**Background**

We sell low-cost flying toys to teenagers and adults who fly in living rooms and parks. They want a mini quadcopter drone that folds up and travels in a jacket pocket. Existing ones break in the bag or need the workshop for a worn motor. This will be a cheap product, made at 200,000 a year.

**Goals**

- Folded, with propellers fitted: no more than 85 x 75 x 35 mm.
- Ready to fly: no more than 130 mm across the swept rotors, either way.
- Take-off mass up to 45 g without accessories.
- Payload 4 g: an optional camera and rotor guards.
- Total thrust at least 1.2 times the loaded weight on a half-spent battery.
- 9 minutes of flight per charge, at a mean of 9 W.
- Unfolds by hand and stays put in both positions; 1 to 5 N at the rotor end moves it.

**Constraints**

- Power comes from one 3.7 V lithium cell, charged outside the aircraft on our USB lead. The user changes it without tools.
- It answers our 2.4 GHz handset at 40 m.
- The camera module is 6 x 6 x 2 mm with a central 2 mm lens, and looks forward from the nose.
- Electric-toy safety rules (IEC 62115) apply. If a rotor is blocked, all rotors stop within 0.5 s.
- It falls 1 m onto a hard floor without losing its battery.
- A repairer changes a worn motor with a screwdriver and no soldering.
- Two colour schemes, changing as few pieces as possible.
- Dry use only, indoors or in calm air outdoors.
- We work with contract shops for stamping, die casting, plastics moulding, machining, printing, die cutting, wire forming and electronics assembly, and buy catalogue motors, cells, connectors and fasteners.

# The design

**1. What the pocket and the flight ask for**

I aim at 40 g, or 44 g with the payload. The thrust target is then 1.2 x 44 / 4 = 13.2 g a rotor. Nine minutes at 9 W takes 0.15 h x 9 W = 1.35 Wh. The worst handling load is the 1 m fall: 0.044 kg x 9.81 x 1 m = 0.43 J.

**2. Folding the rotors into the waist**

The arms turn on upright pivots at (±19, ±25.2) mm, 18.8 mm from pivot to rotor. Spread, they stand 32° out from the cross axis, with the rotors about 70 mm apart. Each folds 120° toward the middle, beside a body that narrows from 30 to 25 mm.

- If all four arms folded rearward, the rear pods would stand behind the tail. The length would be 37.5 + 25.2 + 18.8 + 5.2 = 87 mm, over the limit even before the blades.
- Folded my way, the rotor centres on each side are 12.8 mm apart. Blades parked parallel and slanted lie at least 6.8 mm apart between centrelines, for a 5.8 mm chord. The user has to turn them there by hand.

**3. Enough lift from a 7 mm motor**

I choose 45 mm two-blade propellers. With 65 mm ones the swept width would be 70 + 65 = 135 mm, which is too much.

The motor is a 7 x 16 mm brushed coreless type, 14,000 rpm/V and 1.3 ohm, driving directly, so there is no gearbox to pay for. At full throttle it needs 27,300 / 14,000 + 1 A x 1.3 = 3.25 V, and a half-spent cell sags to about 3.35 V. I estimate 14.7 g of thrust and 0.66 mN m there, and 0.44 mN m in a hover. The motor is rated 0.64 mN m continuous and 1.6 peak, so full throttle is for bursts.

Diagonal rotors turn the same way. Their directions are chosen so that each motor's reaction pushes its arm toward the spread stop.

**4. The battery low and flat in the belly**

A 450 mAh cell holds 0.45 x 3.7 = 1.67 Wh, so a flight uses 81 %. A 350 mAh cell holds 1.3 Wh and fails even when fully drained. The pack measures 20.5 x 40 x 8 mm and lies centrally under the circuit board. A door in the belly hooks in at the rear and latches at the front.

The door alone takes too little of a fall, so a TPE strap of 8 x 1 mm runs under its middle, between two hooks on the shell's sides. I choose a grade of 90 Shore A and put its stiffness at 30 MPa. The 50 mm between the hooks then give 30 x 8 / 50 = 4.8 N/mm. The cell's 0.011 kg x 9.81 x 1 m = 0.11 J stretches the strap by 6.8 mm, at 33 N. The door sinks about 4 mm, and more than half of the cell's thickness stays inside the belly. The user lifts one end of the strap off its hook by hand.

The cell's plug lies loose behind it and comes out with it, so both hands can part it outside.

**5. Arms that do not shake**

A bore of 3.7 mm on a 3.5 mm post, 4.4 mm long, would let the rotor nod by 0.2 / 4.4 x 18.8 = 0.9 mm. I therefore put a 1 mm O-ring under each arm, squeezed by 0.2. It presses the arm's 7.6 mm eye against the upper lug with an estimated 9 N, so tilting the arm takes about 30 mN m. Thrust on a full cell gives 0.17 N x 18.8 mm = 3.2 mN m.

A sprung tooth clicks into a groove at each end of the fold. The walls of the lugs are the stops.

**6. One arm for four corners**

Arm and cover are symmetrical about their long axis, so one mould for each serves all corners. The motor goes in from below against a lip, and the snap-on cover closes a slotted cup under it. Ribs in the cup back the motor when the propeller is pressed on. Both pieces are nylon, which bends at the snaps and runs well on the ABS posts.

**7. Two shells, four screws**

Lower shell and upper frame meet at the height of the arms, so each arm drops onto its post with no threading through. One 1.7 x 6 screw per pivot holds the frame to the post, and these four also close the body. The frame bottoms on the post, so tightening does not lock the arm.

**8. Colour, button and nose**

Canopy and nose trim are separate mouldings, and only these two change with the colour scheme. The power button is a tongue of the canopy, which saves a piece. A separate nose block has a pocket and lens hole for the camera.

**9. Leads that fold, and a board that notices a blocked rotor**

- Each motor's two 0.5 mm leads run inside the arm and round its sleeve. Folding winds on 2.9 mm x 2.09 rad = 6.1 mm, drawn from 10 mm of slack above the board.
- They end in small plugs, so an arm changes without an iron. The plugs are rated 2.5 A, against 1 A at full throttle. A stalled motor on a full cell can draw 4.2 / 1.3 = 3.2 A, but only until the stop below acts.
- Battery plug and leads meet about 8.5 A with all rotors stalled on a half-spent cell. The connector is rated 9 A and the cell's protection 10 A. A full cell gives about 8.5 x 4.2 / 3.7 = 9.6 A, which the connector sees only for that moment.
- The 22 x 51 x 0.8 mm FR4 board carries controller, inertial sensor, radio, four motor switches and two current shunts. When a side draws a third more than the throttle asks for 0.2 s, all motors are switched off.
- A wire antenna about 25 mm long, somewhat short of a quarter wave, lies across the nose.

**10. Making it**

- At this volume every plastic piece but the insulating film and the foam pad is injection moulded, with walls mostly 1.0 to 1.1 mm in ABS and 0.7 to 0.8 mm in nylon.
- Body pieces are ABS: stiff, cheap, and good for thread-forming screws.
- Propellers are polypropylene, which survives knocks. Feet are TPE, and so is the battery strap, moulded flat in its harder grade.
- The insulating film and the cell's foam pad are die cut.
- Motors, cell, connectors, switch, O-rings and screws are bought.

**Assembly**

1. Press the motors into the arms, lay the leads, snap on the covers, push in the feet.
2. Stick the foam pad under the film, lay film and board in the lower shell, and drive two screws.
3. Put O-rings and arms on the posts, and plug in the leads.
4. Set in the nose block.
5. Stake the trim to the frame, and screw the canopy on from below.
6. Lower this top onto the posts; drive the four pivot screws.
7. Fit cell and door, hook on the strap, check each motor's direction, press on the propellers.

For service, the four pivot screws release the whole top, and an arm then lifts off and unplugs.

**Check against the brief**

- Folded size: met, 75 x 65 x 30 mm of 85 x 75 x 35, with the blades parked parallel.
- Open size: met, 115 of 130 mm each way.
- Breakage in the bag: not shown. The folded blades lie open on top and need a squeeze test.
- Mass: 40 g of 45, by estimate. Motors, cell, connectors and switch make 21.8 g; the rest is to be weighed.
- Payload and thrust: 4 x 14.7 / 44 = 1.34 against 1.2, by estimate; not shown until tested. With all 4 g at the nose, each front rotor carries 12.0 g, which leaves 14.7 / 12.0 = 1.22.
- Rotor guards: not met. Each motor pod has a lug for one, but the model has no guards. Still to be worked out are their hold on the lugs, their clearance from the blades and their weight, as four guards and the camera share the 4 g.
- Flight time and mean power: met on paper, 1.35 of 1.67 Wh, and 2 A x 3.7 V = 7.4 W in a hover; to be tested.
- Folding force and hold at both ends: estimated 3 N, within 1 to 5; to be tested, also after the nylon spring has crept.
- Cell voltage and tool-free change: met, 3.7 V, with strap, door and plug undone by hand. Outside charging: open until the buyer confirms that the USB lead takes the cell's BT2.0 plug; if not, the plug must change.
- Range of 40 m: to be tested.
- Camera: not met. Room and view are there, with a 7.8 x 7.2 mm pocket, 2.4 mm deep, but the model has neither a fixing in the pocket nor a connection to the board. Still to be worked out are how the 6 mm module is centred on the lens hole and held, and which lead and connector it needs.
- Blocked rotor: power is cut after 0.2 s, of 0.5 allowed, but the other rotors then coast unbraked. Their run-down is to be worked out; if it exceeds 0.3 s, the board needs a brake circuit. This and IEC 62115 are to be tested.
- Fall of 1 m: not shown yet, and still the main risk. The 11 g cell alone carries 0.11 J, while the door takes an estimated 0.03 J before its tongues unhook, and I can't count on the shell and the landing to absorb the rest. The strap takes the full 0.11 J: 0.5 x 4.8 N/mm x 6.8 mm x 6.8 mm = 111 N mm. Its slotted ends keep 5.6 mm2, so they bear 33 / 5.6 = 5.9 N/mm2; their hold on the hooks is still to be worked out. Before release it has to pass a drop test.
- Motor change: met by changing the arm complete with its motor, with one screwdriver. Unsnapping the cover to change the motor alone is to be tested.
- Colours: met, two pieces change.
- Dry use: met; nothing is sealed.
- Cost: not costed; moulds, parts and assembly have to be priced.

Trade-off I accept:

- The blades are 0.75 mm thick over much of their outer half, where 0.5 would fly better, so that the mould fills reliably.

Still open before release:

- The motor's hand alone sets its direction, so a mixed-up motor shows only by the colours of its leads and at the direction check. Spare arms need a mark.
- The ribs in the lower shell have sharp roots and need fillets, as the posts have.
- The leads' folding life is unproven and needs a cycling test.
- The strap covers two of the door's five vents, and a user who leaves it off has only the door's 0.03 J. It needs a captive end and a reminder on the belly.

design.py (build123d, millimetres) builds the pieces and their assembly, and ends with product, the parts list, where each made piece names the folder of its shop programs. Its other words: bodies: what moves as one, the first standing still; joins: how the copies of a body hold; joints: a tree, each at 0 in the pose drawn; holds_by: the pair that keeps a setting, or hand, or load; stops: copies that meet at the end of a range; followers: pushed along until they touch; cables: drawn only; order: each copy with the way it comes from, and how far; show: about six seconds of the product at work; set: formed after fitting; limbs: a latch, tab or flap that bends as part of its piece; yearly: how many are made in a year; spec: the ratings, loads, sizes and flows of such a product; turn: leaves its place by turning; drives: what moves each axis; tools: tool points with their payload; balances: it walks, flies, swims or balances; tolerances: datums, sizes and fits that matter, by piece. Part 1 of 2:

FILE: design.py
"""Folding mini quadcopter. Nose toward -y, feet on z = 0, origin midway between the rotors."""
import functools
import math

from build123d import *


# Axes
PIVOT_X, PIVOT_Y = 19, 25.2
ARM_LENGTH, ARM_ANGLE, FOLD = 18.8, 32, 120
# Corner: side in x, side in y, direction of the blades at rest. The first two rotors turn clockwise, so that every motor's reaction holds its arm spread.
CORNERS = {"rear right": (1, 1, 120), "front left": (-1, -1, 124), "rear left": (-1, 1, 62), "front right": (1, -1, 58)}

# Walls and fits
WALL, PANEL, NYLON_WALL, DRAFT, PLAY = 1.0, 1.1, 0.8, 0.6, 0.1  # PANEL: the wall of canopy, belly and door
END_PLAY = 0.15  # under each arm, and behind every catch
FLOOR_FILLET, ROOT_FILLET = 0.6, 0.4  # in the shell: where the floor meets the wall, and at the roots of the pivot posts and the lugs' floors
BEVEL_SHIFT = 0.5  # the inside of a bevel lies so much further in along z, which keeps the wall even

# Heights
BELLY, KNUCKLE, SEAM, HEIGHT = 3.9, 11.5, 16.5, 30
FLOOR = BELLY + PANEL
CREST_Y, DECK_TOP, DECK_RADIUS = 5, 22.5, 400
CROWN_TOP, CROWN_RADIUS, CROWN_CROSS_RADIUS, CANOPY_BEVEL = 26, 300, 130, 1.6

# Right halves of the outlines, from nose to tail: x, y, corner radius
BODY_PLAN = [(0, -38, 70), (12.8, -36.4, 4), (15, -13.7, 8), (12.9, -8.5, 10), (12.5, 4.8, 3), (14.7, 9.3, 3), (14.2, 29.8, 2), (10, 36.5, 2), (0, 37.5, 60)]
BELLY_PLAN = [(0, -32.5, 50), (10.8, -31.3, 4), (12.9, -13.7, 8), (12.3, -8.5, 10), (12.1, 4.8, 5), (12.8, 9.3, 5), (12.8, 29.5, 2), (9.3, 35.9, 2), (0, 36.8, 50)]
CANOPY_PLAN = [(0, -29.3, 60), (8.2, -28.9, 2.8), (12, 4.3, 1), (15.2, 8.5, 1.5), (14.4, 30, 1.5), (10.2, 36.7, 1.5), (0, 37.8, 70)]
CANOPY_TOP = [(0, -26.4, 60), (6.6, -26.2, 0.6), (10.2, 4.5, 1), (13.7, 9, 0.8), (13.1, 29.6, 1), (9.5, 35.1, 1), (0, 35.8, 60)]
TRIM_PLAN = [(0, -37.8, 70), (12.6, -36.2, 3.8), (14.7, -13.7, 7.7), (10.4, -2.5, 1), (0, -1, 5)]
TRIM_OPENING = [(0, -32.85, 50), (9.6, -32.1, 3), (11.2, -18, 3), (9.6, -15.3, 0.3), (0, -12, 5)]
DECK_OPENING = [(0, -18, 9), (7, -17.5, 2), (9.8, 6, 3), (12.3, 10, 2), (11.8, 26, 2), (0, 26.5, 9)]

# Lugs, about the rear right pivot
LUG_PLAN = [(-7, -10, 0.3), (3.7, -3.5, 1.3), (4.8, 0.2, 1.3), (3, 3.7, 1.3), (0.8, 5, 1.3), (-7, 3.8, 0.3)]
LUG_BOTTOM, LUG_FLOOR, LUG_ROOF, LUG_TOP, LUG_BEVEL = 12, 13.5, 18.7, 20.6, 0.7  # heights
RIDGE_WIDTH, RIDGE_HEIGHT, RIDGE_ANGLE = 3, 0.25, 18
POST_D, POST_TOP = 3.5, 19.1
# An O-ring on each post presses the arm against the upper lug with 9 N: it takes 30 mN m to tilt the arm, and full thrust gives 3
RING_CORD, RING_SQUEEZE = 1, 0.2
PIVOT_SCREW, PIVOT_PILOT, PIVOT_SEAT, PIVOT_RECESS_D = (1.7, 6, 3.2, 1.4), 1.3, 20, 4  # screw: d, length, head d, head height
SMALL_SCREW, SMALL_PILOT, SMALL_HOLE, BOSS_D = (1.4, 4, 2.7, 1.15), 1.1, 1.6, 3
LEAD_WAY, LEAD_WAY_WIDTH, TAIL_WINDOW = (13.8, 26.5), 2.4, (4.4, 1.5)

# Canopy
BUTTON_Y, BUTTON_D, BUTTON_RISE, BUTTON_GROOVE = -8.4, 5.6, 0.25, 0.35
KEYHOLE_D, SLIT, TONGUE_WIDTH, TONGUE_ROOT = 8.1, 0.6, 3.9, -14.6
SLOT_Y, SLOT_LENGTH, SLOT_WIDTH, SLOT_PITCH, SLOTS = -27.4, 1.3, 0.7, 2.5, 4
# Gap and stroke take 1 N and strain the tongue 0.5 %, and 0.85 % at the slit's round ends. If the heights scatter by 0.25,
# it is strained 0.9 % (1.6 %), or leans on the switch with a third of the switching force
TONGUE_THICK, STEM_GAP, STEM_OFFSET = 0.95, 0.1, 0.3
CANOPY_BOSSES, CANOPY_SEAT = [(4, -21.5), (-4, -21.5), (8, 30), (-8, 30)], 20.1

# Nose
TRIM_THICK, TRIM_BEVEL, TRIM_END = 1.3, 0.6, -6.2
TRIM_PEGS, PEG_D, STAKE_D, STAKE_HEIGHT = [(12.1, -15), (-12.1, -15), (9.3, -34), (-9.3, -34)], 1.5, 2.6, 0.75
NOSE_WIDTH, NOSE_FRONT, NOSE_BACK, NOSE_BOTTOM, NOSE_TOP, NOSE_SLOT_PITCH = 9.8, -37.5, -33.9, 12.3, 21.5, 6.6
FLANGE_Y, FLANGE_WIDTH, FLANGE_TOP = -35.85, 12.4, 19.2

# Battery bay
CELL, CELL_BOARD = (20.5, 40, 8), 2.5  # a finished 802038 pack at its largest, with the taped protection board on its rear end
BAY, BAY_MOUTH, BAY_LEAD_IN = (21, 41), (21.6, 42.4), 1.5
RIB_YS, RIB = (-15, -2, 13), 1.3
LATCH_WIDTH, LATCH_FRONT, LATCH_TOP, LATCH_CATCH = 6, -26.4, 13.1, 0.8
DOOR_PLAY, DOOR_OVERTRAVEL = 0.2, 0.5  # the catch dips 0.5 as the latch bends, so the door can be pushed so far past flush
DOOR_TONGUE_X, DOOR_TONGUE_WIDTH, DOOR_TONGUE_ROOT, DOOR_TONGUE_LEAD_IN = 7.3, 2, 1.5, 0.2
DOOR_TONGUE_LAP = 2.7  # on the shell's floor: the tongues stay hooked until the cell has bowed the door with about 0.03 J; then the strap holds
DOOR_GATE_Y, GATE_POCKET = 17, (0.5, 3.6)  # depth and width of a pocket in the bay's edge, which clears the vestige of the door's gate
NECK_WIDTH, PLUG_ROOM, PLUG_ROOM_REAR, PLUG_ROOM_CORNER, DOOR_STOP_Y = 13.2, (17.6, 6.5), 31.7, 0.5, 27.5
CLAMP_BOTTOM, CLAMP_GRIP = 11.4, 0.1
VENT, VENT_PITCH, VENTS = (12, 1.4), 3.4, 5
# The strap takes the cell's 0.11 J in a fall of 1 m. It lies in the waist, clear of the folded pods, and a rib of the shell stands behind its hooks
STRAP_Y, STRAP_WIDTH, STRAP_THICK, STRAP_X, STRAP_TOP = -2, 8, 1, 12.9, 19  # STRAP_X: its inner face
STRAP_HOOK = (2, 4, 0.8)  # width, depth under the seam, thickness and height of the lip
PAD = (8, 12, 1)  # foam, squeezed by 30 % in the 0.7 that is left for the cell to swell

# Flight board and what stands on it
BOARD, BOARD_Z, BOARD_CORNER, BOARD_HOLE = (22, 51, 0.8), 13.9, 2, 1.7
BOARD_TOP = BOARD_Z + BOARD[2]
MOUNT_X, MOUNT_Y = 8.4, 23
BOARD_SCREWS, BOARD_PINS = [(MOUNT_X, MOUNT_Y), (-MOUNT_X, -MOUNT_Y)], [(-MOUNT_X, MOUNT_Y), (MOUNT_X, -MOUNT_Y)]
SHEET, SHEET_CORNER, SHEET_NOTCH = (22, 42.6, 0.2), 1, (7, 1.3)
SOCKET_X, SOCKET_Y, SOCKET_PITCH, SOCKET_WIRE_Z = 7.6, 17, 1.2, 0.95  # Molex Pico-EZmate, two poles
INLET_Y, INLET_PITCH, POWER_LEAD_D = 21.4, 2, 1
PAIR_SECTION, PAIR_SOCKET, PAIR_GRIP, PAIR_Y = (4.8, 5.9), 7, 5, 30.5  # BT2.0 socket and plug, two poles, both on leads
PAIR_Z, PAIR_END = FLOOR + PAIR_SECTION[1] / 2, (PAIR_SOCKET + PAIR_GRIP) / 2
SWITCH_CASE, SWITCH_HEIGHT, SWITCH_TRAVEL = (4.2, 3.2, 1.7), 2.5, 0.2
LAMP_X, LAMP_Y = 3.2, 23.9
ANTENNA_AT, ANTENNA_TURN = (-5.5, -22.5), (-4.6, -32.6)  # its solder joint hangs free, ahead of the bay's front wall

# Arm, along x from its pivot
ARM_WIDTH, ARM_BOTTOM, ARM_TOP, ARM_BEVEL = 5.4, LUG_FLOOR + END_PLAY, LUG_ROOF, 0.5
ROOT_HOLE_X, ROOT_HOLE_Y, ROOT_HOLE_D = 4.9, 1.6, 1
EYE_D, SLEEVE_D, LANE, LANE_ANGLE, SKIRT, BAR_ROOF = 7.6, 5.2, 0.6, 100, 0.7, 1.2
STOP_REACH, STOP_ANGLE = 4.75, 50  # the shoulder meets both lugs' walls end on, over 4 mm2, which bear 1 N m
FINGER_ROOT, FINGER_END, FINGER_THICK, FINGER_TIP = 11.5, 3.2, 1.3, 0.7
DETENT, DETENT_PRELOAD, DETENT_FLANK, TOOTH_LAND, TOOTH_LENGTH = 0.4, 0.2, 50, 0.7, 1  # with the O-ring, about 3 N at the pod let an arm go
DOWEL_X, DOWEL_D, DOWEL_GAP = 12.9, 1.1, 0.9
POD_D, POD_BOTTOM, POD_TOP, POD_MOUTH = 8.7, 3, 23.3, 4.2
EAR_ANGLE, EAR_D, EAR_WIDTH, EAR_TOP, GUARD_LUG_D, GUARD_LUG_WIDTH = 120, 10.8, 4.6, 20.9, 10.3, 5
HOOK_FACE, HOOK_THICK, HOOK_WIDTH, HOOK_BARB, HOOK_UNDERCUT, HOOK_CATCH = 4.65, 0.7, 3, 0.45, 10, EAR_TOP + END_PLAY
SEAT_PLAY, SEAT_GRIP, SEAT_RIB_D = 0.05, 0.1, 1.2  # on the radius
CUP_WALL, CUP_DRAFT, CUP_SLOT, CUP_SLOT_FOOT, CUP_SLOT_TOP, DUCT_WIDTH, DUCT_REACH = 0.67, 0.8, 1.8, 3.2, 11.5, 1.9, 4.5
FOOT_D, FOOT_STEM = 4.6, 2

# 716 coreless motor
MOTOR_D, MOTOR_LENGTH, SHAFT_D, SHAFT_OUT, LEAD_D = 7, 16, 0.8, 6, 0.5
MOTOR_TOP = POD_TOP - NYLON_WALL
MOTOR_Z = MOTOR_TOP - MOTOR_LENGTH

# Propeller
PROP_D, HUB_D, HUB_BOTTOM, HUB_BORE, HUB_DIMPLE, BLADE_Z = 45, 3.4, 24.4, 0.75, (1.2, 0.1), 27.8
HUB_BORE_BAND = (-0.04, 0.02)  # the largest bore still grips the shaft
# Radius, half chord, thickness. The outer blade would best be 0.5 thick; it is as thin as PP will fill
BLADE = [(1, 1.3, 0.9), (3, 1.75, 0.85), (6, 2.3, 0.8), (10, 2.75, 0.8), (13, 2.9, 0.75), (16, 2.7, 0.75), (19, 2.15, 0.75), (21, 1.5, 0.75), (22, 0.95, 0.7), (PROP_D / 2, 0.35, 0.45)]
# The section: share of the chord behind the leading edge, and share of the swell there
FOIL = [(0, 0), (0.03, 0.47), (0.1, 0.78), (0.25, 0.97), (0.45, 1), (0.65, 1), (0.8, 0.97), (0.92, 0.72), (1, 0)]
BLADE_PITCH, BLADE_STEEPEST, BLADE_CAMBER, BLADE_EDGE = 32, 28, 0.05, 0.25

UP = (Align.CENTER, Align.CENTER, Align.MIN)
OUT = (Align.MIN, Align.CENTER)
ALONG = (Align.MIN, Align.CENTER, Align.CENTER)


# ---------------------------------------------------------------- skins

def level(z):
    return Plane.XY.offset(z)


def whole(half):
    """A right half and its mirror image, anticlockwise."""
    return half + [(-x, y, r) for x, y, r in half[-2:0:-1]]


def outline(corners, inset, height):
    """A closed wire through rounded corners, moved in by inset, at a height that is a number or a function of x and y."""
    def lifted(p):
        return Vector(p.X, p.Y, height(p.X, p.Y) if callable(height) else height)

    def edge(*points):
        a, b, c = map(lifted, points)
        return Edge.make_three_point_arc(a, b, c) if ((a + c) / 2 - b).length > 1e-4 else Edge.make_line(a, c)

    arcs = []
    for before, (x, y, radius), after in zip(corners[-1:] + corners, corners, corners[1:] + corners):
        u, v = Vector(x - before[0], y - before[1]).normalized(), Vector(after[0] - x, after[1] - y).normalized()
        half_turn = math.atan2(u.cross(v).Z, u.dot(v)) / 2
        inward, convex = Vector(0, 0, 1).cross(u + v).normalized(), math.copysign(1, half_turn)
        corner, radius = Vector(x, y) + inward * inset / math.cos(half_turn), max(radius - convex * inset, 0.3)
        reach, rise = radius * math.tan(abs(half_turn)), radius / math.cos(half_turn) - radius
        arcs.append((corner - u * reach, corner + inward * convex * rise, corner + v * reach))
    return Wire([e for a, b in zip(arcs, arcs[1:] + arcs) for e in (edge(*a), edge(a[2], (a[2] + b[0]) / 2, b[0]))])


def skin(*rows):
    """A solid ruled through rows of (corners, inset, height)."""
    return Solid.make_loft([outline(*row) for row in rows], ruled=True)


def deck_z(x, y):
    return DECK_TOP - (y - CREST_Y) ** 2 / (2 * DECK_RADIUS)


def crown_z(x, y):
    return CROWN_TOP - (y - CREST_Y) ** 2 / (2 * CROWN_RADIUS) - x ** 2 / (2 * CROWN_CROSS_RADIUS)


@functools.cache
def under_deck(rise=0):
    """All that lies under the frame's arched deck."""
    with BuildPart() as arch:
        with BuildSketch(Plane.YZ):
            with Locations((CREST_Y, DECK_TOP - DECK_RADIUS)):
                Circle(DECK_RADIUS + rise)
            Rectangle(140, 80, mode=Mode.INTERSECT)
        extrude(amount=50, both=True)
    return arch.part


@functools.cache
def under_crown(rise=0):
    """All that lies under the canopy's crown, which is arched both ways."""
    with BuildPart() as crown:
        for y in (CREST_Y - 45, CREST_Y, CREST_Y + 45):
            with BuildSketch(Plane.XZ.offset(-y)):
                with BuildLine():
                    left, top, right = [(x, crown_z(x, y) + rise) for x in (-20, 0, 20)]
                    ThreePointArc(left, top, right)
                    Polyline(right, (20, 0), (-20, 0), left)
                make_face()
        loft()
    return crown.part


@functools.cache
def canopy_body(wall=0):
    plan, top, drop = whole(CANOPY_PLAN), whole(CANOPY_TOP), wall * BEVEL_SHIFT
    return skin((plan, wall - 0.1, 19), (plan, wall + 0.05, lambda x, y: crown_z(x, y) - CANOPY_BEVEL - drop),
                (top, wall, lambda x, y: crown_z(x, y) + 0.15 - drop), (top, wall + 0.1, 28)) & under_crown(-wall)


@functools.cache
def frame_body(wall=0):
    plan = whole(BODY_PLAN)
    return skin((plan, wall, SEAM), (plan, wall + 0.15, DECK_TOP + 1)) & under_deck(-wall)


@functools.cache
def shell_body(wall=0):
    plan, belly, lift = whole(BODY_PLAN), whole(BELLY_PLAN), wall * BEVEL_SHIFT
    bilge = [(belly, wall + 0.2, BELLY + PANEL * wall / WALL)] if wall else [(belly, 0.7, BELLY), (belly, 0, BELLY + 0.7)]
    return skin(*bilge, (plan, wall + 0.25, KNUCKLE + lift), (plan, wall, SEAM))


def at_pivots(shape):
    """A shape drawn about the rear right pivot, placed at all four."""
    right = shape.moved(Location((PIVOT_X, PIVOT_Y)))
    rear = [right, right.mirror(Plane.YZ)]
    return rear + [s.mirror(Plane.XZ) for s in rear]


def lug(face):
    """Half a lug, from the seam to its bevelled outer face."""
    return skin((LUG_PLAN, 0, SEAM), (LUG_PLAN, 0.06, face + math.copysign(LUG_BEVEL, SEAM - face)), (LUG_PLAN, LUG_BEVEL, face))


def fan(half_angle):
    """The corners of a wide fan about +x."""
    return [Vector(0, 0), *[Vector(20, 0).rotate(Axis.Z, half_angle * k / 2) for k in range(-2, 3)]]


def lug_rooms(face):
    """In each lug, the pocket for the arm's eye and the mouth in which the arm swings. The mouth's ends are the stops: one for the arm's shoulder, one for its flank."""
    spread = [Vector(x, 0).rotate(Axis.Z, ARM_ANGLE + STOP_ANGLE) for x in (0, 10)]
    folded = [Vector(x, -ARM_WIDTH / 2).rotate(Axis.Z, ARM_ANGLE - FOLD) for x in (10, 0)]
    with BuildSketch() as room:
        Polygon(*[c[:2] for c in LUG_PLAN], align=None)
        offset(amount=-WALL - 0.05, kind=Kind.INTERSECTION)
        Circle(EYE_D / 2 + END_PLAY)
        Polygon(*reversed([*spread, Vector(12, 6), Vector(12, -6), *folded]), align=None)
    with BuildPart() as rooms:
        with BuildSketch(level(min(face, SEAM))):
            add(at_pivots(room.face()))
            add(Face(outline(whole(BODY_PLAN), -0.05, 0)), mode=Mode.SUBTRACT)
        extrude(amount=abs(SEAM - face), dir=(0, 0, 1))
    return rooms.part


def pivot_places():
    """Each arm's frame, spread: origin on the pivot, x toward the rotor."""
    return [Location((sx * PIVOT_X, sy * PIVOT_Y), arm_angle(sx, sy)) for sx, sy, _ in CORNERS.values()]


def arm_angle(sx, sy):
    return sy * (ARM_ANGLE if sx > 0 else 180 - ARM_ANGLE)


def bay_outline(play):
    """The opening in the belly: room for the cell, a neck for its leads, and behind that room for the plug and socket."""
    with BuildSketch() as bay:
        RectangleRounded(BAY_MOUTH[0] - 2 * play, BAY_MOUTH[1] - 2 * play, 1 - play)
        Rectangle(NECK_WIDTH - 2 * play, PAIR_Y, align=(Align.CENTER, Align.MIN))
        with Locations((0, PLUG_ROOM_REAR - PLUG_ROOM[1] / 2)):
            RectangleRounded(PLUG_ROOM[0] - 2 * play, PLUG_ROOM[1] - 2 * play, PLUG_ROOM_CORNER - play)
    return bay.sketch


def bay_mouth():
    """What opens upward from the floor: a funnel into the bay, room for the door to pass flush, and the arch under the lead clamp."""
    with BuildPart() as mouth:
        for z, size, radius in ((0, BAY_MOUTH, 1), (DOOR_OVERTRAVEL, [side - 0.06 for side in BAY_MOUTH], 1), (DOOR_OVERTRAVEL + BAY_LEAD_IN, [side - 0.02 for side in BAY], 0.7)):
            with BuildSketch(level(FLOOR + z)):
                RectangleRounded(*size, radius)
        loft(ruled=True)
        with BuildSketch(level(FLOOR)), Locations((0, LATCH_FRONT + 2)):
            Rectangle(LATCH_WIDTH + 0.6, 5, align=(Align.CENTER, Align.MIN))
        extrude(amount=DOOR_OVERTRAVEL, taper=3)
        with BuildSketch(level(FLOOR)), Locations((0, MOUNT_Y)):
            Rectangle(NECK_WIDTH, 2.6)
        extrude(amount=CLAMP_BOTTOM - FLOOR, taper=3)
    return mouth.part


def strap_hooks():
    """On the shell's sides, two ledges at the seam, each with a lip outside the battery strap."""
    width, depth, lip = STRAP_HOOK
    root, end = STRAP_X - 0.8, STRAP_X + STRAP_THICK + PLAY + lip
    with BuildPart() as hooks:
        for inner, height in ((root, -depth), (end - lip, lip)):
            with BuildSketch(level(SEAM)), Locations((0, STRAP_Y)), GridLocations(inner + end, 0, 2, 1):
                Rectangle(end - inner, width)
            extrude(amount=height, taper=DRAFT)
    return hooks.part


def nose_notch(end):
    """Room for the nose block, from the seam up or down to end."""
    with BuildPart() as notch:
        with BuildSketch(level(SEAM)):
            with Locations((0, NOSE_BACK + 0.15)):
                Rectangle(NOSE_WIDTH + 0.3, 6, align=(Align.CENTER, Align.MAX))
        extrude(amount=end - SEAM, taper=DRAFT)
    return notch.part


def rim_notches():
    """In the shell's rim: two windows for the tail lamps, and a way in for each motor's leads."""
    with BuildPart() as notches:
        with BuildSketch(level(SEAM)):
            with Locations((0, BODY_PLAN[-1][1] - 1)), GridLocations(2 * LAMP_X + 2, 0, 2, 1):
                Rectangle(TAIL_WINDOW[0], 4)
        extrude(amount=-TAIL_WINDOW[1])
        with BuildSketch(level(SEAM)), GridLocations(2 * LEAD_WAY[0], 2 * LEAD_WAY[1], 2, 2):
            Rectangle(3, LEAD_WAY_WIDTH)
        extrude(amount=LUG_FLOOR - SEAM)
    return notches.part


# ---------------------------------------------------------------- body

def make_canopy():
    with BuildPart() as canopy:
        add(canopy_body())
        add(canopy_body(PANEL), mode=Mode.SUBTRACT)
        add(under_deck(), mode=Mode.SUBTRACT)
        # Power button: a raised disc in a groove, on a tongue that a keyhole slit frees
        with BuildPart(mode=Mode.PRIVATE) as groove:
            with Locations((0, BUTTON_Y, DECK_TOP)):
                Cylinder(BUTTON_D / 2 + BUTTON_GROOVE / 2, 5, align=UP)
            add(under_crown(-BUTTON_RISE), mode=Mode.SUBTRACT)
        add(groove.part, mode=Mode.SUBTRACT)
        with BuildPart(mode=Mode.PRIVATE) as disc:
            with Locations((0, BUTTON_Y, crown_z(0, BUTTON_Y) - WALL / 2)):
                Cylinder(BUTTON_D / 2 - BUTTON_GROOVE / 2, 2, align=UP)
            add(under_crown(BUTTON_RISE), mode=Mode.INTERSECT)
        add(disc.part)
        with BuildSketch(level(DECK_TOP)):
            for grow, mode in ((0, Mode.ADD), (-SLIT, Mode.SUBTRACT)):
                with BuildSketch(mode=Mode.PRIVATE) as keyhole:
                    with Locations((0, BUTTON_Y)):
                        Circle(KEYHOLE_D / 2 + grow)
                        Rectangle(TONGUE_WIDTH + 2 * (SLIT + grow), BUTTON_Y - TONGUE_ROOT - SLIT / 2, align=(Align.CENTER, Align.MAX))
                    fillet(keyhole.vertices().group_by(Axis.Y)[1], 1 - grow)
                add(keyhole.sketch, mode=mode)
            with Locations((0, TONGUE_ROOT + SLIT / 2)), GridLocations(TONGUE_WIDTH + SLIT, 0, 2, 1):
                Circle(SLIT / 2)
        extrude(amount=5, mode=Mode.SUBTRACT)
        # The tongue is thinned from below, to beyond the slit's ends
        with BuildPart(mode=Mode.PRIVATE) as relief:
            with BuildSketch(level(DECK_TOP)), Locations((0, TONGUE_ROOT - 1.5)):
                RectangleRounded(KEYHOLE_D + 1, BUTTON_Y - BUTTON_D / 2 - TONGUE_ROOT + 1.2, 1, align=(Align.CENTER, Align.MIN))
            extrude(amount=5)
            add(under_crown(-TONGUE_THICK), mode=Mode.INTERSECT)
        add(relief.part, mode=Mode.SUBTRACT)
        # Stem down to the switch; its tip swings forward across the plunger's middle
        stem_end = BOARD_TOP + SWITCH_HEIGHT + STEM_GAP
        with Locations((0, BUTTON_Y + STEM_OFFSET, stem_end)):
            Cone(0.7, 0.85, crown_z(0, BUTTON_Y) - WALL / 2 - stem_end, align=UP)
        # Lamp slots in the nose bevel
        with BuildSketch(level(CANOPY_SEAT)):
            with Locations((0, SLOT_Y)), GridLocations(SLOT_PITCH, 0, SLOTS, 1):
                RectangleRounded(SLOT_WIDTH, SLOT_LENGTH, 0.25)
        extrude(amount=6, mode=Mode.SUBTRACT)
        # Screw bosses, which also locate the canopy in the frame's cups
        for x, y in CANOPY_BOSSES:
            with Locations((x, y, CANOPY_SEAT)):
                Cone(BOSS_D / 2 - 0.05, BOSS_D / 2, crown_z(x, y) - WALL / 2 - CANOPY_SEAT, align=UP)
                Cylinder(SMALL_PILOT / 2, SMALL_SCREW[1] - WALL + 0.55, align=UP, mode=Mode.SUBTRACT)
                Cone(SMALL_PILOT / 2 + 0.15, SMALL_PILOT / 2, 0.3, align=UP, mode=Mode.SUBTRACT)
    return canopy.part


def trim_band():
    plan = whole(TRIM_PLAN)
    with BuildPart() as trim:
        add(skin((plan, -0.05, 19), (plan, 0.03, lambda x, y: deck_z(x, y) + TRIM_THICK - TRIM_BEVEL),
                 (plan, 1.2, lambda x, y: deck_z(x, y) + TRIM_THICK + 0.1), (plan, 1.25, 25)))
        add(under_deck(TRIM_THICK), mode=Mode.INTERSECT)
        add(under_deck(), mode=Mode.SUBTRACT)
        # Open in the middle, clear of the canopy, and notched for the nose block
        with BuildSketch(level(19)):
            add(Face(outline(whole(TRIM_OPENING), 0, 0)))
            add(Face(outline(whole(CANOPY_PLAN), -0.15, 0)))
            with Locations((0, TRIM_END)):
                Rectangle(40, 10, align=(Align.CENTER, Align.MIN))
        extrude(amount=6, mode=Mode.SUBTRACT)
        add(nose_notch(DECK_TOP + 1), mode=Mode.SUBTRACT)
    return trim.part


def make_nose_trim():
    with BuildPart(mode=Mode.PRIVATE) as heads:
        with BuildSketch(level(SEAM)), Locations(*TRIM_PEGS):
            Circle(STAKE_D / 2)
        extrude(amount=DECK_TOP - SEAM)
        add(under_deck(-WALL), mode=Mode.INTERSECT)
        add(under_deck(-WALL - STAKE_HEIGHT), mode=Mode.SUBTRACT)
    with BuildPart() as trim:
        add(trim_band())
        # Pegs through the deck, heat-staked under it
        with Locations(*[(x, y, deck_z(x, y) - WALL - 0.4) for x, y in TRIM_PEGS]):
            Cylinder(PEG_D / 2, WALL + 0.8, align=UP)
        add(heads.part)
    return trim.part


def make_nose_block():
    middle, height = (NOSE_BOTTOM + NOSE_TOP) / 2, NOSE_TOP - NOSE_BOTTOM
    with BuildPart() as block:
        with BuildSketch(Plane.XZ.offset(-NOSE_BACK)):
            with Locations((0, middle)):
                RectangleRounded(NOSE_WIDTH, height, 0.3)
        extrude(amount=NOSE_BACK - NOSE_FRONT)
        chamfer(block.faces().sort_by(Axis.Y)[0].edges(), 0.25)
        # Flanges that lie behind the shells' front wall
        with BuildSketch(Plane.XZ.offset(-FLANGE_Y)):
            with Locations((0, NOSE_BOTTOM + 0.7)):
                Rectangle(FLANGE_WIDTH, FLANGE_TOP - NOSE_BOTTOM - 0.7, align=(Align.CENTER, Align.MIN))
        extrude(amount=-WALL)
        # Pocket for the optional camera, and the two slots in its roof
        with BuildSketch(Plane.XZ.offset(-NOSE_BACK)):
            with Locations((0, middle)):
                Rectangle(NOSE_WIDTH - 2 * WALL, height - 2 * WALL)
            with Locations((0, NOSE_TOP)), GridLocations(NOSE_SLOT_PITCH, 0, 2, 1):
                Rectangle(SLOT_WIDTH, 3 * WALL)
        extrude(amount=NOSE_BACK - NOSE_FRONT - WALL - 0.2, mode=Mode.SUBTRACT)
        # Lens opening
        with Locations(Plane.XZ.offset(-NOSE_FRONT).location * Pos(0, SEAM)):
            CounterBoreHole(1.1, 2.6, 0.15, depth=2)
    return block.part


def make_upper_frame():
    with BuildPart() as frame:
        add(frame_body())
        add(at_pivots(lug(LUG_TOP)))
        # A low ridge runs from each pivot screw to the body
        with BuildPart(mode=Mode.PRIVATE) as ridge:
            with BuildSketch(level(LUG_TOP - 0.1)):
                Rectangle(5.6, RIDGE_WIDTH + 0.6, rotation=180 + RIDGE_ANGLE, align=OUT)
            extrude(amount=RIDGE_HEIGHT + 0.1, taper=45)
        add(at_pivots(ridge.part))
        add(frame_body(WALL), mode=Mode.SUBTRACT)
        add(lug_rooms(LUG_ROOF), mode=Mode.SUBTRACT)
        add(nose_notch(DECK_TOP), mode=Mode.SUBTRACT)
        # Pivot screws: recess for the head, hole, and a socket for the post's end
        with Locations(*pivot_places()):
            with Locations((0, 0, PIVOT_SEAT)):
                Cylinder(PIVOT_RECESS_D / 2, 2, align=UP, mode=Mode.SUBTRACT)
                Cylinder(PIVOT_SCREW[0] / 2 + PLAY, 3, mode=Mode.SUBTRACT)
            with Locations((0, 0, LUG_ROOF)):
                Cylinder(POST_D / 2 + PLAY, POST_TOP - LUG_ROOF, align=UP, mode=Mode.SUBTRACT)
        # Under the canopy: a large opening, a window for the head lamps, and holes for the trim's pegs
        with BuildSketch(level(LUG_ROOF + 0.3)):
            add(Face(outline(whole(DECK_OPENING), 0, 0)))
            with Locations((0, SLOT_Y + 0.8)):
                RectangleRounded(SLOTS * SLOT_PITCH, 2.6, 0.6)
            with Locations(*TRIM_PEGS):
                Circle(PEG_D / 2 + PLAY)
        extrude(amount=5, mode=Mode.SUBTRACT)
        # Cups for the canopy's bosses
        for x, y in CANOPY_BOSSES:
            with Locations((x, y, CANOPY_SEAT - WALL)):
                Cone(BOSS_D / 2 + WALL, BOSS_D / 2 + WALL + 0.1, deck_z(x, y) - CANOPY_SEAT + WALL / 2, align=UP)
                Cylinder(SMALL_HOLE / 2, 3, mode=Mode.SUBTRACT)
            with Locations((x, y, CANOPY_SEAT)):
                Cone(BOSS_D / 2 + 0.05, BOSS_D / 2 + 0.15, 2, align=UP, mode=Mode.SUBTRACT)
    return frame.part


def tooth(plane, sunk, depth):
    """On a plane across the arm: the detent tooth with its tip sunk so far under the lug's floor, drawn from the arm's underside down to depth."""
    run = 1 / math.tan(math.radians(DETENT_FLANK))
    side = [(TOOTH_LAND / 2 + (z - LUG_FLOOR + sunk) * run, z) for z in (LUG_FLOOR - depth, ARM_BOTTOM)]
    with BuildSketch(plane) as section:
        Polygon(*side, *[(-y, z) for y, z in side[::-1]], align=None)
    return section.sketch


def pivot_post():
    """The post on which an arm turns. The fillet at its root lies under the O-ring."""
    with BuildPart() as post:
        with Locations((0, 0, LUG_FLOOR)):
            Cone(POST_D / 2 + 0.03, POST_D / 2 - 0.04, POST_TOP - LUG_FLOOR, align=UP)
            Cylinder(POST_D / 2 + 2 * ROOT_FILLET, WALL / 2, align=(Align.CENTER, Align.CENTER, Align.MAX))
        rims = post.edges().filter_by(GeomType.CIRCLE).group_by(Axis.Z)
        fillet(rims[1].sort_by(SortBy.RADIUS)[0], ROOT_FILLET)
        chamfer(post.edges().filter_by(GeomType.CIRCLE).sort_by(Axis.Z)[-1], 0.25)
    return post.part


def detent_grooves():
    """Two grooves in each lower lug's floor, for the spread and the folded arm. The tooth seats on their flanks."""
    with BuildPart() as groove:
        extrude(tooth(Plane.YZ.offset(FINGER_END - 0.25), DETENT, DETENT + DETENT_PRELOAD), amount=3.5)
    return [copy for angle in (ARM_ANGLE, ARM_ANGLE - FOLD) for copy in at_pivots(groove.part.rotate(Axis.Z, angle))]


def make_lower_shell():
    with BuildPart(mode=Mode.PRIVATE) as ribs:
        # Side ribs and end walls guide the cell, and carry the insulating sheet and the board. The front wall is whole, to spread a crash over the pouch
        with BuildSketch(level(FLOOR)):
            with Locations(*[(side * (BAY[0] / 2 + 3), y) for side in (1, -1) for y in RIB_YS]):
                Rectangle(6, RIB)
            with Locations((0, -(BAY[1] + RIB) / 2)):
                Rectangle(30, RIB)
            with Locations(*[(side * (NECK_WIDTH / 2 + 0.1 + 4), (BAY[1] + RIB) / 2) for side in (1, -1)]):
                Rectangle(8, RIB)
        extrude(amount=BOARD_Z - SHEET[2] - FLOOR, taper=DRAFT)
        # A bridge between the rear bosses clamps the socket's leads against the board
        with BuildSketch(level(FLOOR)), Locations((0, MOUNT_Y)):
            Rectangle(2 * MOUNT_X, RIB)
        extrude(amount=BOARD_Z - POWER_LEAD_D + CLAMP_GRIP - FLOOR, taper=DRAFT)
        # Two low ribs stop the door's rear end
        with BuildSketch(level(FLOOR)), Locations(*[(side * (NECK_WIDTH / 2 + 3), DOOR_STOP_Y) for side in (1, -1)]):
            Rectangle(6, RIB)
        extrude(amount=WALL)
        # Two more back the nose block's flanges
        with BuildSketch(level(FLOOR)):
            with Locations(*[(side * (FLANGE_WIDTH / 2 - 0.4), FLANGE_Y + WALL + 1.3) for side in (1, -1)]):
                Rectangle(RIB, 2.6)
        extrude(amount=SEAM - 1.5 - FLOOR, taper=DRAFT)
        add(shell_body(WALL / 2), mode=Mode.INTERSECT)
    with BuildPart(mode=Mode.PRIVATE) as hollow:
        add(shell_body(WALL))
        fillet(hollow.faces().sort_by(Axis.Z)[0].edges(), FLOOR_FILLET)
    with BuildPart() as shell:
        add(shell_body())
        add(at_pivots(lug(LUG_BOTTOM)))
        add(hollow.part, mode=Mode.SUBTRACT)
        add(lug_rooms(LUG_FLOOR), mode=Mode.SUBTRACT)
        # Each lug's floor runs into the body's wall with a fillet
        floors = shell.edges().filter_by_position(Axis.Z, LUG_FLOOR - 0.01, LUG_FLOOR + 0.01).filter_by(GeomType.LINE)
        fillet([e for e in floors if abs(e.center().X) < PIVOT_X - EYE_D / 2 and e.length > EYE_D], ROOT_FILLET)
        add([nose_notch(NOSE_BOTTOM), rim_notches(), *detent_grooves()], mode=Mode.SUBTRACT)
        add(at_pivots(pivot_post()))
        pilot_floor = PIVOT_SEAT - PIVOT_SCREW[1] - 0.55
        with Locations(*pivot_places()):
            with Locations((0, 0, pilot_floor)):
                Cone(PIVOT_PILOT / 2 - 0.035, PIVOT_PILOT / 2 + 0.03, POST_TOP - pilot_floor, align=UP, mode=Mode.SUBTRACT)
            with Locations((0, 0, POST_TOP - 0.3)):
                Cone(PIVOT_PILOT / 2, PIVOT_PILOT / 2 + 0.2, 0.3, align=UP, mode=Mode.SUBTRACT)
        # Battery opening, with a notch for the door's latch and one for a finger nail
        with BuildSketch(level(BELLY)):
            add(bay_outline(0))
            with Locations((0, LATCH_FRONT)):
                Rectangle(LATCH_WIDTH + 0.6, 6, align=(Align.CENTER, Align.MIN))
                RectangleRounded(LATCH_WIDTH - 2.6, 3.6, 1)
            with Locations((BAY_MOUTH[0] / 2, DOOR_GATE_Y)):
                SlotOverall(GATE_POCKET[1], 2 * GATE_POCKET[0], rotation=90)
        extrude(amount=PANEL + FLOOR_FILLET, mode=Mode.SUBTRACT)
        add(ribs.part)
        add(strap_hooks())
        # The board stands on two screw bosses and two posts with pins
        with Locations(*[(x, y, FLOOR) for x, y in BOARD_SCREWS]):
            Cone(BOSS_D / 2 + 0.1, BOSS_D / 2, BOARD_Z - FLOOR, align=UP)
        with Locations(*[(x, y, BOARD_Z) for x, y in BOARD_SCREWS]):
            CounterSinkHole(SMALL_PILOT / 2, SMALL_PILOT / 2 + 0.15, depth=6)
        with Locations(*[(x, y, FLOOR) for x, y in BOARD_PINS]):
            Cone(BOSS_D / 2, BOSS_D / 2 - 0.1, BOARD_Z - FLOOR, align=UP)
        with Locations(*[(x, y, BOARD_Z) for x, y in BOARD_PINS]):
            Cylinder(BOARD_HOLE / 2 - PLAY, BOARD[2], align=UP)
        with Locations(*[(x, y, BOARD_TOP) for x, y in BOARD_PINS]):
            Cone(BOARD_HOLE / 2 - PLAY, 0.5, 0.5, align=UP)
        add(bay_mouth(), mode=Mode.SUBTRACT)
    return shell.part


# The latch is a hairpin spring: y, z from the door's front edge over the top to the catch, and back inside.
LATCH_ROOT, LATCH_FACE = -BAY[1] / 2 - RIB - 0.3, LATCH_FRONT + DOOR_PLAY
LATCH_PROFILE = [(LATCH_ROOT, BELLY), (LATCH_ROOT, FLOOR), (LATCH_ROOT - 0.4, LATCH_TOP - 0.6), (LATCH_ROOT - 1, LATCH_TOP), (LATCH_FACE + 1.5, LATCH_TOP), (LATCH_FACE + 0.9, LATCH_TOP - 0.6),
                 (LATCH_FACE + 0.3, FLOOR + 3), (LATCH_FRONT - LATCH_CATCH, FLOOR + 0.6), (LATCH_FRONT - LATCH_CATCH, FLOOR + END_PLAY), (LATCH_FACE, FLOOR + END_PLAY), (LATCH_FACE, BELLY),
                 (LATCH_FACE + 0.95, BELLY), (LATCH_FACE + 1.8, LATCH_TOP - WALL), (LATCH_ROOT - 1.35, LATCH_TOP - WALL), (LATCH_ROOT - 0.9, BELLY)]


def make_battery_strap():
    """Moulded flat, and drawn as it sits: under the door, from hook to hook"""
    outer, inner = [[(STRAP_X + t, STRAP_TOP), (STRAP_X + t, BELLY + 1 - 0.4 * t), (STRAP_X - 1 + 0.4 * t, BELLY - t)] for t in (STRAP_THICK, 0)]
    with BuildPart() as strap:
        with BuildSketch(Plane.XZ.offset(-STRAP_Y)):
            Polygon(*[(-x, z) for x, z in outer], *outer[::-1], *inner, *[(-x, z) for x, z in inner[::-1]], align=None)
        extrude(amount=STRAP_WIDTH / 2, both=True)
        # A slot in each end for the shell's hook
        with Locations((0, STRAP_Y, SEAM)):
            Box(40, STRAP_HOOK[0] + 0.4, STRAP_HOOK[1] + 0.2, align=(Align.CENTER, Align.CENTER, Align.MAX), mode=Mode.SUBTRACT)
    return strap.part


def make_battery_door():
    """Hooked in at the rear and latched at the front"""
    with BuildPart(mode=Mode.PRIVATE) as latch:
        with BuildSketch(Plane.YZ):
            Polygon(*LATCH_PROFILE, align=None)
        extrude(amount=LATCH_WIDTH / 2, both=True)
        with BuildSketch(level(BELLY)):
            Rectangle(LATCH_WIDTH, 70)
        extrude(amount=LATCH_TOP, taper=DRAFT, mode=Mode.INTERSECT)
    with BuildPart() as door:
        with BuildSketch(level(BELLY)):
            add(bay_outline(DOOR_PLAY))
            Rectangle(LATCH_WIDTH, -LATCH_ROOT, align=(Align.CENTER, Align.MAX))
            with GridLocations(0, VENT_PITCH, 1, VENTS):
                SlotOverall(*VENT, mode=Mode.SUBTRACT)
        extrude(amount=PANEL)
        add(latch.part)
        # Two tongues over the shell's floor, one each side of the battery plug; their lead-in clears the fillet at the tail wall
        edge, tip, under = PLUG_ROOM_REAR - DOOR_PLAY, PLUG_ROOM_REAR + DOOR_TONGUE_LAP, FLOOR + END_PLAY
        with BuildSketch(Plane.YZ.offset(DOOR_TONGUE_X), Plane.YZ.offset(-DOOR_TONGUE_X)):
            Polygon((edge - DOOR_TONGUE_ROOT, FLOOR), (edge, FLOOR), (edge, under), (tip, under), (tip, under + PANEL), (edge - DOOR_TONGUE_ROOT, under + PANEL), align=None)
        extrude(amount=DOOR_TONGUE_WIDTH / 2, both=True)
        chamfer(door.edges().filter_by(Axis.X).group_by(Axis.Y)[-1].group_by(Axis.Z)[0], DOOR_TONGUE_LEAD_IN)
    return door.part


# ---------------------------------------------------------------- arms

def round_pod(*angles):
    """Frames on the motor's axis, turned from the arm's direction."""
    return [Location((ARM_LENGTH, 0), angle) for angle in angles]


def pod_arc(profile, width, taper=DRAFT):
    """A profile of radius and height, swept round the motor's axis at both eyes, and so wide at the seam."""
    low = min(z for _, z in profile)
    with BuildPart() as arc:
        with BuildSketch(Plane.XZ):
            Polygon(*profile, align=None)
        revolve(axis=Axis.Z)
        with BuildSketch(level(low)):
            Rectangle(EAR_D, width + 2 * (SEAM - low) * math.tan(math.radians(taper)), align=OUT)
        extrude(amount=POD_TOP - low, taper=taper, mode=Mode.INTERSECT)
    return [place * arc.part for place in round_pod(EAR_ANGLE, -EAR_ANGLE)]


def undercut(radius, z):
    """A point on a catch face that is z high at the hook's stem. It falls outward, so that a pull draws the hook in."""
    return radius, z - (radius - HOOK_FACE) * math.tan(math.radians(HOOK_UNDERCUT))


def root_holes():
    return Locations((ROOT_HOLE_X, ROOT_HOLE_Y, ARM_BOTTOM), (ROOT_HOLE_X, -ROOT_HOLE_Y, ARM_BOTTOM))


def dowels():
    return Locations(*[(DOWEL_X, side * (DOWEL_GAP + DOWEL_D) / 2, ARM_BOTTOM) for side in (1, -1)])


def arm_hollows():
    """What is open under the arm: the motor's seat, with three crush ribs and a lead-in, the slots for the cover's hooks, the bar's channel and its two holes."""
    slot = HOOK_FACE + PLAY
    with BuildPart() as hollows:
        with BuildSketch(level(SEAM)), Locations((ARM_LENGTH, 0)):
            Circle(MOTOR_D / 2 + SEAT_PLAY)
            with PolarLocations((MOTOR_D + SEAT_RIB_D) / 2 - SEAT_GRIP, 3, 60):
                Circle(SEAT_RIB_D / 2, mode=Mode.SUBTRACT)
        extrude(amount=MOTOR_TOP - SEAM)
        with Locations((ARM_LENGTH, 0, SEAM)):
            Cone(MOTOR_D / 2 + 0.2, MOTOR_D / 2 - SEAT_GRIP - 0.05, 0.8, align=UP)
        add(pod_arc([(MOTOR_D / 2 - 0.1, SEAM), (slot, SEAM), (slot - 0.07, POD_TOP), (MOTOR_D / 2 - 0.1, POD_TOP)], HOOK_WIDTH + 0.4))
        with Locations((EYE_D / 2, 0, SEAM)):
            Box(FINGER_ROOT - EYE_D / 2 - 0.2, ARM_WIDTH - 2 * SKIRT, ARM_TOP - BAR_ROOF - SEAM, align=(Align.MIN, Align.CENTER, Align.MIN))
        with root_holes():
            Cylinder(ROOT_HOLE_D / 2, ARM_TOP - ARM_BOTTOM, align=UP)
    return hollows.part


def arm_eye(half_angle):
    """The eye's outline as far round as half_angle, with a shoulder on each side; one of them is the stop."""
    with BuildSketch() as eye:
        for radius, angle in ((EYE_D / 2, half_angle), (STOP_REACH, STOP_ANGLE)):
            with BuildSketch():
                Circle(radius)
                if angle < 180:
                    Polygon(*fan(angle), align=None, mode=Mode.INTERSECT)
    return eye.sketch


def make_arm():
    with BuildPart() as arm:
        # Bar with a bevelled top, and the eye, whose top bears on the upper lug
        with Locations((0, 0, SEAM)):
            Box(ARM_LENGTH, ARM_WIDTH, ARM_TOP - SEAM, align=(Align.MIN, Align.CENTER, Align.MIN))
        chamfer(arm.edges().filter_by(Axis.X).group_by(Axis.Z)[-1], ARM_BEVEL)
        with BuildSketch(level(SEAM)):
            add(arm_eye(180))
        extrude(amount=ARM_TOP - SEAM)
        # Pod, with an eye on each side for the cover's hooks and a lug for the guard
        with Locations((ARM_LENGTH, 0, SEAM)):
            Cone(POD_D / 2, POD_D / 2 - 0.1, POD_TOP - SEAM, align=UP)
        fillet(arm.edges().sort_by(Axis.Z)[-1], 0.6)
        for angles, diameter, width, top in (((EAR_ANGLE, -EAR_ANGLE), EAR_D, EAR_WIDTH, EAR_TOP), ((0,), GUARD_LUG_D, GUARD_LUG_WIDTH, ARM_TOP + 0.8)):
            with BuildSketch(level(SEAM)):
                with Locations(*round_pod(*angles)), Locations((2.5, 0)):
                    Rectangle(diameter, width, align=OUT)
                with Locations((ARM_LENGTH, 0)):
                    Circle(diameter / 2, mode=Mode.INTERSECT)
            extrude(amount=top - SEAM, taper=DRAFT)
        add(pod_arc([undercut(HOOK_FACE, EAR_TOP), undercut(EAR_D, EAR_TOP), (EAR_D, EAR_TOP + 1), (HOOK_FACE, EAR_TOP + 1)], EAR_WIDTH + 0.4), mode=Mode.SUBTRACT)
        # Two skirts stiffen the root, guide the detent finger, and curl round the sleeve, leaving a lane for the leads
        with BuildSketch(level(ARM_BOTTOM)):
            add(arm_eye(LANE_ANGLE))
            Rectangle(FINGER_ROOT - 0.2, ARM_WIDTH, align=OUT)
            Rectangle(FINGER_ROOT, ARM_WIDTH - 2 * SKIRT, align=OUT, mode=Mode.SUBTRACT)
            Circle(SLEEVE_D / 2 + LANE, mode=Mode.SUBTRACT)
        extrude(amount=SEAM - ARM_BOTTOM, dir=(0, 0, 1))
        # The sleeve stands on the O-ring
        sleeve_end = LUG_FLOOR + RING_CORD - RING_SQUEEZE
        with Locations((0, 0, sleeve_end)):
            Cylinder(SLEEVE_D / 2, SEAM - sleeve_end, align=UP)
            Cone(POST_D / 2 + PLAY + 0.15, POST_D / 2, 0.25, align=UP, mode=Mode.SUBTRACT)
        add(arm_hollows(), mode=Mode.SUBTRACT)
        # Through holes: the pivot, and the lip that stops the motor
        with BuildSketch(level(sleeve_end)):
            Circle(POST_D / 2 + PLAY)
            with Locations((ARM_LENGTH, 0)):
                Circle(POD_MOUTH / 2)
        extrude(amount=POD_TOP - sleeve_end, mode=Mode.SUBTRACT)
        # Two dowels locate the cover. The leads are pressed between them first, which holds them along the can and takes any pull
        with BuildPart(mode=Mode.PRIVATE) as dowel:
            Cylinder(DOWEL_D / 2, SEAM - ARM_BOTTOM, align=UP)
            chamfer(dowel.edges().sort_by(Axis.Z)[0], 0.2)
        with dowels():
            add(dowel.part)
    return arm.part


def cup_room(wall=0):
    """The inside of the motor cup and of the duct in which the leads rise, or with wall their outside."""
    bottom = POD_BOTTOM + (0 if wall else NYLON_WALL)
    with BuildPart() as cup:
        with BuildSketch(level(SEAM)):
            with Locations((ARM_LENGTH, 0)):
                Circle(POD_D / 2 - CUP_WALL + wall)
                Rectangle(DUCT_REACH + wall, DUCT_WIDTH + 2 * wall, align=(Align.MAX, Align.CENTER))
        extrude(amount=bottom - SEAM, taper=CUP_DRAFT)
    return cup.part


def cup_slots():
    """Three cooling slots up the cup's wall."""
    with BuildPart() as slots:
        with BuildSketch(level(POD_BOTTOM)):
            with Locations(*round_pod(0, 90, -90)), Locations((CUP_SLOT_FOOT, 0)):
                Rectangle(2, CUP_SLOT, align=OUT)
        extrude(amount=CUP_SLOT_TOP - POD_BOTTOM, taper=CUP_DRAFT)
    return slots.part


def cover_hooks():
    """Two curved snap hooks: their feet grow out of the cup, and their barbs catch on the pod's eyes."""
    back, barb, top = HOOK_FACE - HOOK_THICK, HOOK_FACE + HOOK_BARB, HOOK_CATCH + 1.3
    return pod_arc([(back - 0.2, ARM_BOTTOM), (POD_D / 2 - 0.25, ARM_BOTTOM), (HOOK_FACE - 0.05, SEAM), (HOOK_FACE, HOOK_CATCH), undercut(barb, HOOK_CATCH),
                    (barb, HOOK_CATCH + 0.3), (HOOK_FACE - 0.05, top), (back + 0.02, top), (back - 0.06, SEAM)], HOOK_WIDTH + 0.1)


def make_arm_cover():
    """The arm's underside, the motor cup and the detent"""
    with BuildPart() as cover:
        add(cup_room(CUP_WALL))
        chamfer(cover.faces().sort_by(Axis.Z)[0].edges(), 0.5)
        with Locations((FINGER_ROOT, 0, ARM_BOTTOM)):
            Box(ARM_LENGTH - FINGER_ROOT, ARM_WIDTH, SEAM - ARM_BOTTOM, align=(Align.MIN, Align.CENTER, Align.MIN))
        add(cover_hooks())
        add(cup_room(), mode=Mode.SUBTRACT)
        with Locations((FINGER_ROOT, 0, ARM_BOTTOM + FINGER_THICK)):
            Box(ARM_LENGTH - FINGER_ROOT, ARM_WIDTH - 2 * NYLON_WALL, SEAM - ARM_BOTTOM - FINGER_THICK, align=(Align.MIN, Align.CENTER, Align.MIN), mode=Mode.SUBTRACT)
        add(cup_slots(), mode=Mode.SUBTRACT)
        # Four ribs stand just under the motor, and back it when a propeller is pressed on
        with BuildSketch(level(POD_BOTTOM + NYLON_WALL)):
            with Locations(*round_pod(45, -45, 135, -135)), Locations((MOTOR_D / 2 - 0.9, 0)):
                Rectangle(1.2, NYLON_WALL, align=OUT)
        extrude(amount=MOTOR_Z - END_PLAY - POD_BOTTOM - NYLON_WALL, taper=DRAFT)
        # The floor runs on between the arm's skirts as a tapered spring finger. Its tooth is drawn into the lower lug's groove by the preload
        with BuildSketch(Plane.XZ):
            Polygon((FINGER_END, ARM_BOTTOM), (FINGER_ROOT, ARM_BOTTOM), (FINGER_ROOT, ARM_BOTTOM + FINGER_THICK), (FINGER_END, ARM_BOTTOM + FINGER_TIP), align=None)
        extrude(amount=ARM_WIDTH / 2 - SKIRT - PLAY, both=True)
        extrude(tooth(Plane.YZ.offset(FINGER_END), DETENT + DETENT_PRELOAD, DETENT + DETENT_PRELOAD), amount=TOOTH_LENGTH)
        # Notches under the arm's holes, and holes for the dowels and the foot
        with root_holes():
            Cylinder(ROOT_HOLE_D / 2, FINGER_THICK, align=UP, mode=Mode.SUBTRACT)
        with dowels():
            Cylinder(DOWEL_D / 2 + 0.02, FINGER_THICK, align=UP, mode=Mode.SUBTRACT)
        with Locations((ARM_LENGTH, 0, POD_BOTTOM)):
            Cylinder(FOOT_STEM / 2, NYLON_WALL, align=UP, mode=Mode.SUBTRACT)
    return cover.part


def make_friction_ring():
    with BuildPart() as ring:
        Torus((POST_D + RING_CORD) / 2, RING_CORD / 2)
    return ring.part


def make_foot():
    """A soft ball with a barbed stem"""
    r, stem, neck = FOOT_D / 2, FOOT_STEM / 2, POD_BOTTOM + NYLON_WALL
    with BuildPart() as foot:
        with BuildSketch(Plane.XZ):
            with BuildLine():
                RadiusArc((0, 0), (r, r), -r)
                Polyline((r, r), (r, POD_BOTTOM), (stem, POD_BOTTOM), (stem, neck), (stem + 0.35, neck), (stem + 0.35, neck + 0.2), (stem - 0.2, neck + 0.8), (0, neck + 0.8), (0, 0))
            make_face()
        revolve(axis=Axis.Z)
    return foot.part


# ---------------------------------------------------------------- propellers

def blade_slope(radius):
    """The rise of the chord toward the leading edge: a true screw, eased near the hub."""
    steepest = math.tan(math.radians(BLADE_STEEPEST))
    return steepest / (1 + (2 * math.pi * radius * steepest / BLADE_PITCH) ** 4) ** 0.25


def mean_line(radius, half, hand, across):
    """The point of the cambered mean line that lies across (-1 to 1) toward the leading edge; hand is 1 where that edge lies toward +y."""
    return Vector(radius, hand * across * half, BLADE_Z + half * (across * blade_slope(radius) + 2 * BLADE_CAMBER * (1 - across ** 2)))


def blade_section(radius, half, thick, hand):
    """A cambered foil: round in front, and tapered to its trailing edge."""
    top, under = ([mean_line(radius, half, hand, 1 - 2 * behind) + Vector(0, 0, side * (BLADE_EDGE + (thick - BLADE_EDGE) * swell) / 2) for behind, swell in FOIL] for side in (1, -1))
    steps = [k / (len(FOIL) - 1) for k in range(len(FOIL))]
    return Wire([Edge.make_spline(top, parameters=steps), Edge.make_line(top[-1], under[-1]), Edge.make_spline(under, parameters=steps), Edge.make_line(under[0], top[0])])

def propeller(hand):
    blade = Solid.make_loft([blade_section(*row, hand) for row in BLADE])
    r, bore, shaft_end = HUB_D / 2, HUB_BORE / 2, MOTOR_TOP + SHAFT_OUT
    with BuildPart() as prop:
        # Domed hub; its bore is pressed on the 0.8 shaft as far as it goes
        with BuildSketch(Plane.XZ):
            with BuildLine():
                Polyline((0, HEIGHT), (0, shaft_end), (bore, shaft_end), (bore, HUB_BOTTOM + 0.4), (bore + 0.2, HUB_BOTTOM), (r - 0.3, HUB_BOTTOM), (r, BLADE_Z - 1.1), (r, HEIGHT - 1.1))
                RadiusArc((r, HEIGHT - 1.1), (r - 1.1, HEIGHT), -1.1)
                Line((r - 1.1, HEIGHT), (0, HEIGHT))
            make_face()
        revolve(axis=Axis.Z)
        with Locations((0, 0, HEIGHT - HUB_DIMPLE[1])):
            Cone(HUB_DIMPLE[0] / 2 - 0.1, HUB_DIMPLE[0] / 2 + 0.1, 2 * HUB_DIMPLE[1], align=UP, mode=Mode.SUBTRACT)  # hides the gate's scar
        with PolarLocations(0, 2):
            add(blade)
    return prop.part


def make_propeller_a():
    """Turns anticlockwise."""
    return propeller(+1)


def make_propeller_b():
    """Turns clockwise."""
    return propeller(-1)


# ---------------------------------------------------------------- electrics

def make_flight_board():
    with BuildPart() as board:
        with BuildSketch():
            RectangleRounded(*BOARD[:2], BOARD_CORNER)
            with Locations(*BOARD_SCREWS, *BOARD_PINS):
                Circle(BOARD_HOLE / 2, mode=Mode.SUBTRACT)
        extrude(amount=BOARD[2])
    return board.part


def make_insulating_sheet():
    with BuildPart() as sheet:
        with BuildSketch():
            RectangleRounded(*SHEET[:2], SHEET_CORNER)
            with Locations((0, SHEET[1] / 2)):
                Rectangle(*SHEET_NOTCH, align=(Align.CENTER, Align.MAX), mode=Mode.SUBTRACT)  # round the socket's leads
        extrude(amount=SHEET[2])
    return sheet.part


def make_cell_pad():
    with BuildPart() as pad:
        with BuildSketch():
            RectangleRounded(*PAD[:2], SHEET_CORNER)
        extrude(amount=PAD[2])
    return pad.part


def make_motor_can():
    with BuildPart() as can:
        Cylinder(MOTOR_D / 2, MOTOR_LENGTH, align=UP)
        fillet(can.edges().sort_by(Axis.Z)[-1], 0.25)
        with Locations((0, 0, MOTOR_LENGTH)):
            Cylinder(1.2, 0.5, align=UP)  # the upper sintered bush
        with Locations((0, 0, 1)):
            Cylinder(SHAFT_D / 2 + 0.02, MOTOR_LENGTH, align=UP, mode=Mode.SUBTRACT)
    return can.part


def make_motor_shaft():
    with BuildPart() as shaft:
        with Locations((0, 0, 1)):
            Cylinder(SHAFT_D / 2, MOTOR_LENGTH + SHAFT_OUT - 1, align=UP)
        chamfer(shaft.edges().sort_by(Axis.Z)[-1], 0.1)
    return shaft.part


def make_cell():
    with BuildPart() as cell:
        with BuildSketch(Plane.XZ.offset(CELL[1] / 2)), Locations((0, CELL[2] / 2)):
            RectangleRounded(CELL[0], CELL[2], 1.5)
        extrude(amount=CELL_BOARD - CELL[1])
        # Protection board under its tape
        with BuildSketch(Plane.XZ.offset(-CELL[1] / 2)), Locations((0, CELL[2] / 2)):
            RectangleRounded(CELL[0] - 1, CELL[2] - 1, 1)
        extrude(amount=CELL_BOARD)
    return cell.part


def make_battery_socket():
    """Origin in its mouth, which faces -x; the poles lie one over the other."""
    with BuildPart() as socket:
        Box(PAIR_SOCKET, *PAIR_SECTION, align=ALONG)
        Box(4.8, 3.5, 4.8, align=ALONG, mode=Mode.SUBTRACT)
        with Locations((0, -2)):
            Box(4.8, 1, 1.2, align=ALONG, mode=Mode.SUBTRACT)  # keyway
    return socket.part


def make_battery_plug():
    with BuildPart() as plug:
        with Locations((-PAIR_GRIP, 0)):
            Box(PAIR_GRIP, *PAIR_SECTION, align=ALONG)
        # Grooves for the fingers
        with Locations((-PAIR_GRIP / 2, 0)), GridLocations(1.4, PAIR_SECTION[0], 3, 2):
            Box(0.7, 0.6, PAIR_SECTION[1], mode=Mode.SUBTRACT)
        Box(4.8, 3.5, 4.84, align=ALONG)
        with Locations((0, -1.8)):
            Box(4, 1, 1, align=ALONG)  # key
    return plug.part


def make_motor_socket():
    """The plug drops in from above; its leads leave toward +x."""
    with BuildPart() as socket:
        with Locations((-2, 0)):
            Box(4.5, 4.2, 1.55, align=(Align.MIN, Align.CENTER, Align.MIN))
        with Locations((-1.5, 0, 0.35)):
            Box(3.5, 3.2, 2, align=(Align.MIN, Align.CENTER, Align.MIN), mode=Mode.SUBTRACT)
            Box(4, 2.2, 2, align=(Align.MIN, Align.CENTER, Align.MIN), mode=Mode.SUBTRACT)
    return socket.part


def make_motor_plug():
    with BuildPart() as plug:
        with Locations((-1.5, 0, 0.35)):
            Box(3.5, 3.24, 1.2, align=(Align.MIN, Align.CENTER, Align.MIN))
            Box(4, 2.2, 1.2, align=(Align.MIN, Align.CENTER, Align.MIN))
    return plug.part


def make_switch_case():
    with BuildPart() as case:
        Box(*SWITCH_CASE, align=UP)
        with Locations((0, 0, 1 - SWITCH_TRAVEL)):
            Cylinder(1.25, SWITCH_TRAVEL + 0.4, align=UP, mode=Mode.SUBTRACT)
            Cylinder(1.05, 2, align=UP, mode=Mode.SUBTRACT)
    return case.part


def make_switch_plunger():
    with BuildPart() as plunger:
        with Locations((0, 0, 1)):
            Cylinder(1.2, 0.4, align=UP)
            Cylinder(1, SWITCH_HEIGHT - 1, align=UP)
    return plunger.part


def tapping_screw(d, length, head_d, head_height):
    """Pan head with a cross recess; the origin is under the head."""
    with BuildPart() as screw:
        with BuildSketch(Plane.XZ):
            with BuildLine():
                Polyline((0.35 * head_d, head_height), (0, head_height), (0, -length), (0.15, -length), (d / 2, 0.8 * d - length), (d / 2, 0), (head_d / 2, 0), (head_d / 2, head_height / 2))
                TangentArc((head_d / 2, head_height / 2), (0.35 * head_d, head_height), tangent=(0, 1))
            make_face()
        revolve(axis=Axis.Z)
        for plane in (Plane.XZ, Plane.YZ):
            with BuildSketch(plane):
                Polygon((-0.28 * head_d, head_height), (-0.15, 0.3), (0.15, 0.3), (0.28 * head_d, head_height), align=None)
            extrude(amount=0.12 * d, both=True, mode=Mode.SUBTRACT)
    return screw.part


def make_pivot_screw():
    return tapping_screw(*PIVOT_SCREW)


def make_small_screw():
    return tapping_screw(*SMALL_SCREW)


# ---------------------------------------------------------------- assembly

PIVOTS = pivot_places()
PODS = [place * Pos(ARM_LENGTH, 0) for place in PIVOTS]
